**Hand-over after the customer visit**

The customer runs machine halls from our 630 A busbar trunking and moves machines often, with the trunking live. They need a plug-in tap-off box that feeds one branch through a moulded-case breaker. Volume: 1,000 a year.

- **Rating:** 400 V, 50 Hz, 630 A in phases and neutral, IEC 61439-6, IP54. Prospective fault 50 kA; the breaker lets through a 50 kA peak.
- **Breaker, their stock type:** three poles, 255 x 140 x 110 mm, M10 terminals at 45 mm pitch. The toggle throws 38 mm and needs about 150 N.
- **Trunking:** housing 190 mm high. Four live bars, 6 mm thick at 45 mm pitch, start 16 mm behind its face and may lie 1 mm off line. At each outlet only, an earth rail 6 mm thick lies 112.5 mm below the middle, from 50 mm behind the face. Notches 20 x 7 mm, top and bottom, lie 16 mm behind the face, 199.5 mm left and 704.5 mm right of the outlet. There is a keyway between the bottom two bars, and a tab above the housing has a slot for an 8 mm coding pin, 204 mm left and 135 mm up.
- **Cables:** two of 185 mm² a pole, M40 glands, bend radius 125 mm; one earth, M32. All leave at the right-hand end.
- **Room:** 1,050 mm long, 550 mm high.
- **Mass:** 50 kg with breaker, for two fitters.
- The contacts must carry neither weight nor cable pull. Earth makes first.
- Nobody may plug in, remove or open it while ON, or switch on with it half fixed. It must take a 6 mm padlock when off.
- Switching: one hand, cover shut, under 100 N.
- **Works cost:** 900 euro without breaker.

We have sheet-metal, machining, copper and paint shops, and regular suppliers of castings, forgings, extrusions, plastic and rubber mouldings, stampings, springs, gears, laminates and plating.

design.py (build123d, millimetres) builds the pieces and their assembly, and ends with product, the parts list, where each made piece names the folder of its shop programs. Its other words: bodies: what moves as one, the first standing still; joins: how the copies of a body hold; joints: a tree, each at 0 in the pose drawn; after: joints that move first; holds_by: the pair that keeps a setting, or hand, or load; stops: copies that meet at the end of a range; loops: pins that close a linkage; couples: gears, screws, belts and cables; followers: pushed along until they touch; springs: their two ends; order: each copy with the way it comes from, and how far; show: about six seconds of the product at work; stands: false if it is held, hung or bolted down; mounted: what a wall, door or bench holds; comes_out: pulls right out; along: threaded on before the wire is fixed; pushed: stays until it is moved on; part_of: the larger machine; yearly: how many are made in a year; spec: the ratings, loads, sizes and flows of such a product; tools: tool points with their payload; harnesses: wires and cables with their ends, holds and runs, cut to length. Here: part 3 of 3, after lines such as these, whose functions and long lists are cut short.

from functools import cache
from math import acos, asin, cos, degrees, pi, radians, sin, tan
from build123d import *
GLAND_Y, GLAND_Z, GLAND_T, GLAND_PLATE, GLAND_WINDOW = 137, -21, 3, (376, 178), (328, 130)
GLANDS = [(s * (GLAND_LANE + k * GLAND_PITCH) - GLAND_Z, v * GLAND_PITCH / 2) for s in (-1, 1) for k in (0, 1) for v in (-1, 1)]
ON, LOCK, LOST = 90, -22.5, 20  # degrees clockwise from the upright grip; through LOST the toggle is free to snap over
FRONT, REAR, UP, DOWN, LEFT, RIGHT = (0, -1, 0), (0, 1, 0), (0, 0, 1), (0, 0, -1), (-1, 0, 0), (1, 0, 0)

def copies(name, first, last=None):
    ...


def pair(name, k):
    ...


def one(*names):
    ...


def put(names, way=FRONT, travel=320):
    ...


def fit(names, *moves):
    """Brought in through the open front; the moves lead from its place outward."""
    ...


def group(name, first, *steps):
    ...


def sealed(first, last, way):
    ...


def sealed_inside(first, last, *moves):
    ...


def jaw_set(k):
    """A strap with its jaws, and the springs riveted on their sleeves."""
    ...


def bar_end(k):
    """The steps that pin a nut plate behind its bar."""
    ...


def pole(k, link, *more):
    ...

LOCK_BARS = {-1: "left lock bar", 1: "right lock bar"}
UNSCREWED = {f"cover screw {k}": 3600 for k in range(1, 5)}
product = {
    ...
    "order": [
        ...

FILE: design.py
        fit(["@top plate"], (0, 0, -50)), *sealed_inside(6, 6, (0, 0, -50)), *sealed(1, 5, UP),
        group("gland plate", one("Gland plate"), put(one("Gland gasket"), RIGHT, 20), put(copies("Blanking plug", 1, len(GLANDS)) + one("Blanking plug M32"), RIGHT, 20),
              put(copies("Plug locknut", 1, len(GLANDS)) + one("Plug locknut M32"), LEFT, 20)),
        fit(["@gland plate"], (-50, 0, 0), (0, 0, -GLAND_Z)), *sealed_inside(7, 14, (-50, 0, 0), (0, 0, -GLAND_Z)),
        # Shroud, posts, earth and inner frames
        put(one("Jaw shroud")), put(copies("Nut M6", 11, 14)), put(one("Plug gasket"), REAR, 120),
        put(copies("Insulator", 1, 4)), put(one("Bar carrier")), put(copies("Conical washer M8", 11, 12)), put(copies("Bolt M8", 11, 12)),
        group("earth", one("Earth bar"), *bar_end(5)), put(["@earth"]), put(copies("Nut M6", 18, 19)),
        jaw_set(5), put(["@jaws 5"], REAR, 120), put(pair("Conical washer M8", 5)), put(pair("Bolt M8", 5)),
        group("plate", one("Breaker plate"), put(copies("Clinch nut M5", 1, 8), REAR, 20), fit(copies("Clinch nut M6", 1, 2), (0, 0, -5))),
        group("rail", one("Guard rail"), put(copies("Clinch nut M5", 9, 10), REAR, 150), fit(["Clinch nut M6-3"], (0, 0, -5))),
        fit(["@plate"], (0, -20, 0), (0, 0, -27)), fit(["@rail"], (0, -20, 0), (10, 0, -27)), put(copies("Nut M6", 15, 17)), *sealed(15, 17, UP),
        fit(one("Side guard"), (0, 0, 26)), fit(copies("Nut M6", 24, 25), (0, 0, 30)), put(copies("Insulator", 5, 6)), put(copies("Post spacer", 1, 2)),
        # Carrying handle and interlock
        put(copies("Bonded seal", 18, 19), UP, 20), put(one("Carrying handle"), UP, 20), fit(one("Handle doubler"), (0, 0, -50)), fit(copies("Bolt M6", 1, 2), (0, 0, -50)),
        put(one("Lock shaft")), put(one("Shaft O-ring"), REAR, 120), put(one("Lock crank"), REAR, 120), {"put": ["Spring pin-2"], "path": [(20, 0, 20), (0, 120, 0)]},
        *[{"put": one(name.capitalize()), "path": [(-10 * s, 0, 0), (0, 1, 0), (-45 * s, 0, 0), (0, 120, 0)]} for s, name in LOCK_BARS.items()],
        put(copies("Lock bush", 1, 2), REAR, 120), put(copies("Lock screw", 1, 2), REAR, 120),
        # Links, tightened with a dummy outlet in their jaws; the breaker slides in under them; load carrier and palms
        *[step for k in (1, 2, 3) for step in pole(k, f"Phase link-{k}")], *pole(4, "Neutral link-1", *bar_end(4)),
        put(copies("Carrier bolt", 1, 4) + copies("Carrier bolt", 9, 10)), fit(copies("Nut M8", 1, 4), (0, 12, 0), (-35, 0, 0)),
        fit(one("Breaker case", "Breaker toggle") + copies("Breaker terminal", 1, 6) + copies("Terminal nut", 1, 6), (28.5, 0, 0)), put(copies("Breaker screw", 1, 4)),
        fit(["Bar carrier-2"], (0, 0, 79), (0, -22, 0), (0, 0, -50)), put(copies("Conical washer M8", 13, 14)), put(["Bolt M8-13", "Carrier bolt-11"]),
        *[step for k in (1, 2, 3) for step in (group(f"palm {k}", copies("Outgoing palm", k), *bar_end(k)), put([f"@palm {k}"]))],
        put(copies("Carrier bolt", 5, 8)), fit(copies("Nut M8", 5, 8), (0, 12, 0), (100, 0, 0)),
        put(copies("Conical washer M10", 1, 16)), put(copies("Terminal screw", 1, 6) + copies("Lug bolt", 1, 10)),
        # Drive and guards
        group("shaft", one("Pinion"), put(one("Shaft")), put(one("Spring pin"), UP, 40)),
        group("drive", one("Drive bridge"), put(copies("Clinch nut M5", 11, 18), REAR, 130), put(copies("Guide bush", 1, 4)), put(one("Rack slide")),
              put(["@shaft"]), put(one("Drive lid")), put(copies("Lid screw", 1, 4)), put(one("Key pin", "Cover pin"), UP, 120)),
        fit(["@drive"], (0, -112, 0), (0, 0, -20)), put(copies("Frame screw", 1, 4)),
        put(copies("Phase barrier", 1, 6)), fit(one("Line guard"), (0, -20, 0), (35, 0, 0)), put(one("Load guard")), put(copies("Frame screw", 5, 10)),
        fit(["Nut M6-20"], (0, 0, 30)), fit(["Nut M6-22"], (0, 0, 30)),
        # Cover
        group("handle", one("Rotary handle"), *[put([part], REAR, 60) for part in one("Padlock slide", "Padlock spring", "Keeper plate") + ["Handle screw-3"] + one("Handle base", "O-ring", "Coupling")],
              put(copies("Handle screw", 1, 2), REAR, 30)),
        group("cover", one("Cover"), put(copies("Cover rib", 1, 2) + copies("Cover hook", 1, 2), REAR, 40), put(one("Earth stud"), REAR, 40), put(one("Shield"), REAR, 40), put(copies("Shield rivet", 1, 2), LEFT, 20), put(one("Cover gasket"), REAR),
              put(one("Base gasket")), put(["@handle"]), put(copies("Base screw", 1, 3), REAR, 40), *[put([part], REAR, 40) for part in ("Nut M6-21", "Earth tab-1", "Nut M6-23")]),
        put(["@cover"]), put(copies("Sealing washer", 1, 4)), put(copies("Cover screw", 1, 4)),
    ],
    "show": [
        {"move": {"handle": ON}, "seconds": 1.2},
        {"move": {"handle": -LOST}, "seconds": 1},
        {"move": {"handle": 0, **UNSCREWED}, "seconds": 0.6},
        {"move": {"cover": 260}, "seconds": 1.4},
        {"move": {"cover": 0}, "seconds": 1.2},
        {"move": dict.fromkeys(UNSCREWED, 0), "seconds": 0.6},
    ],
}
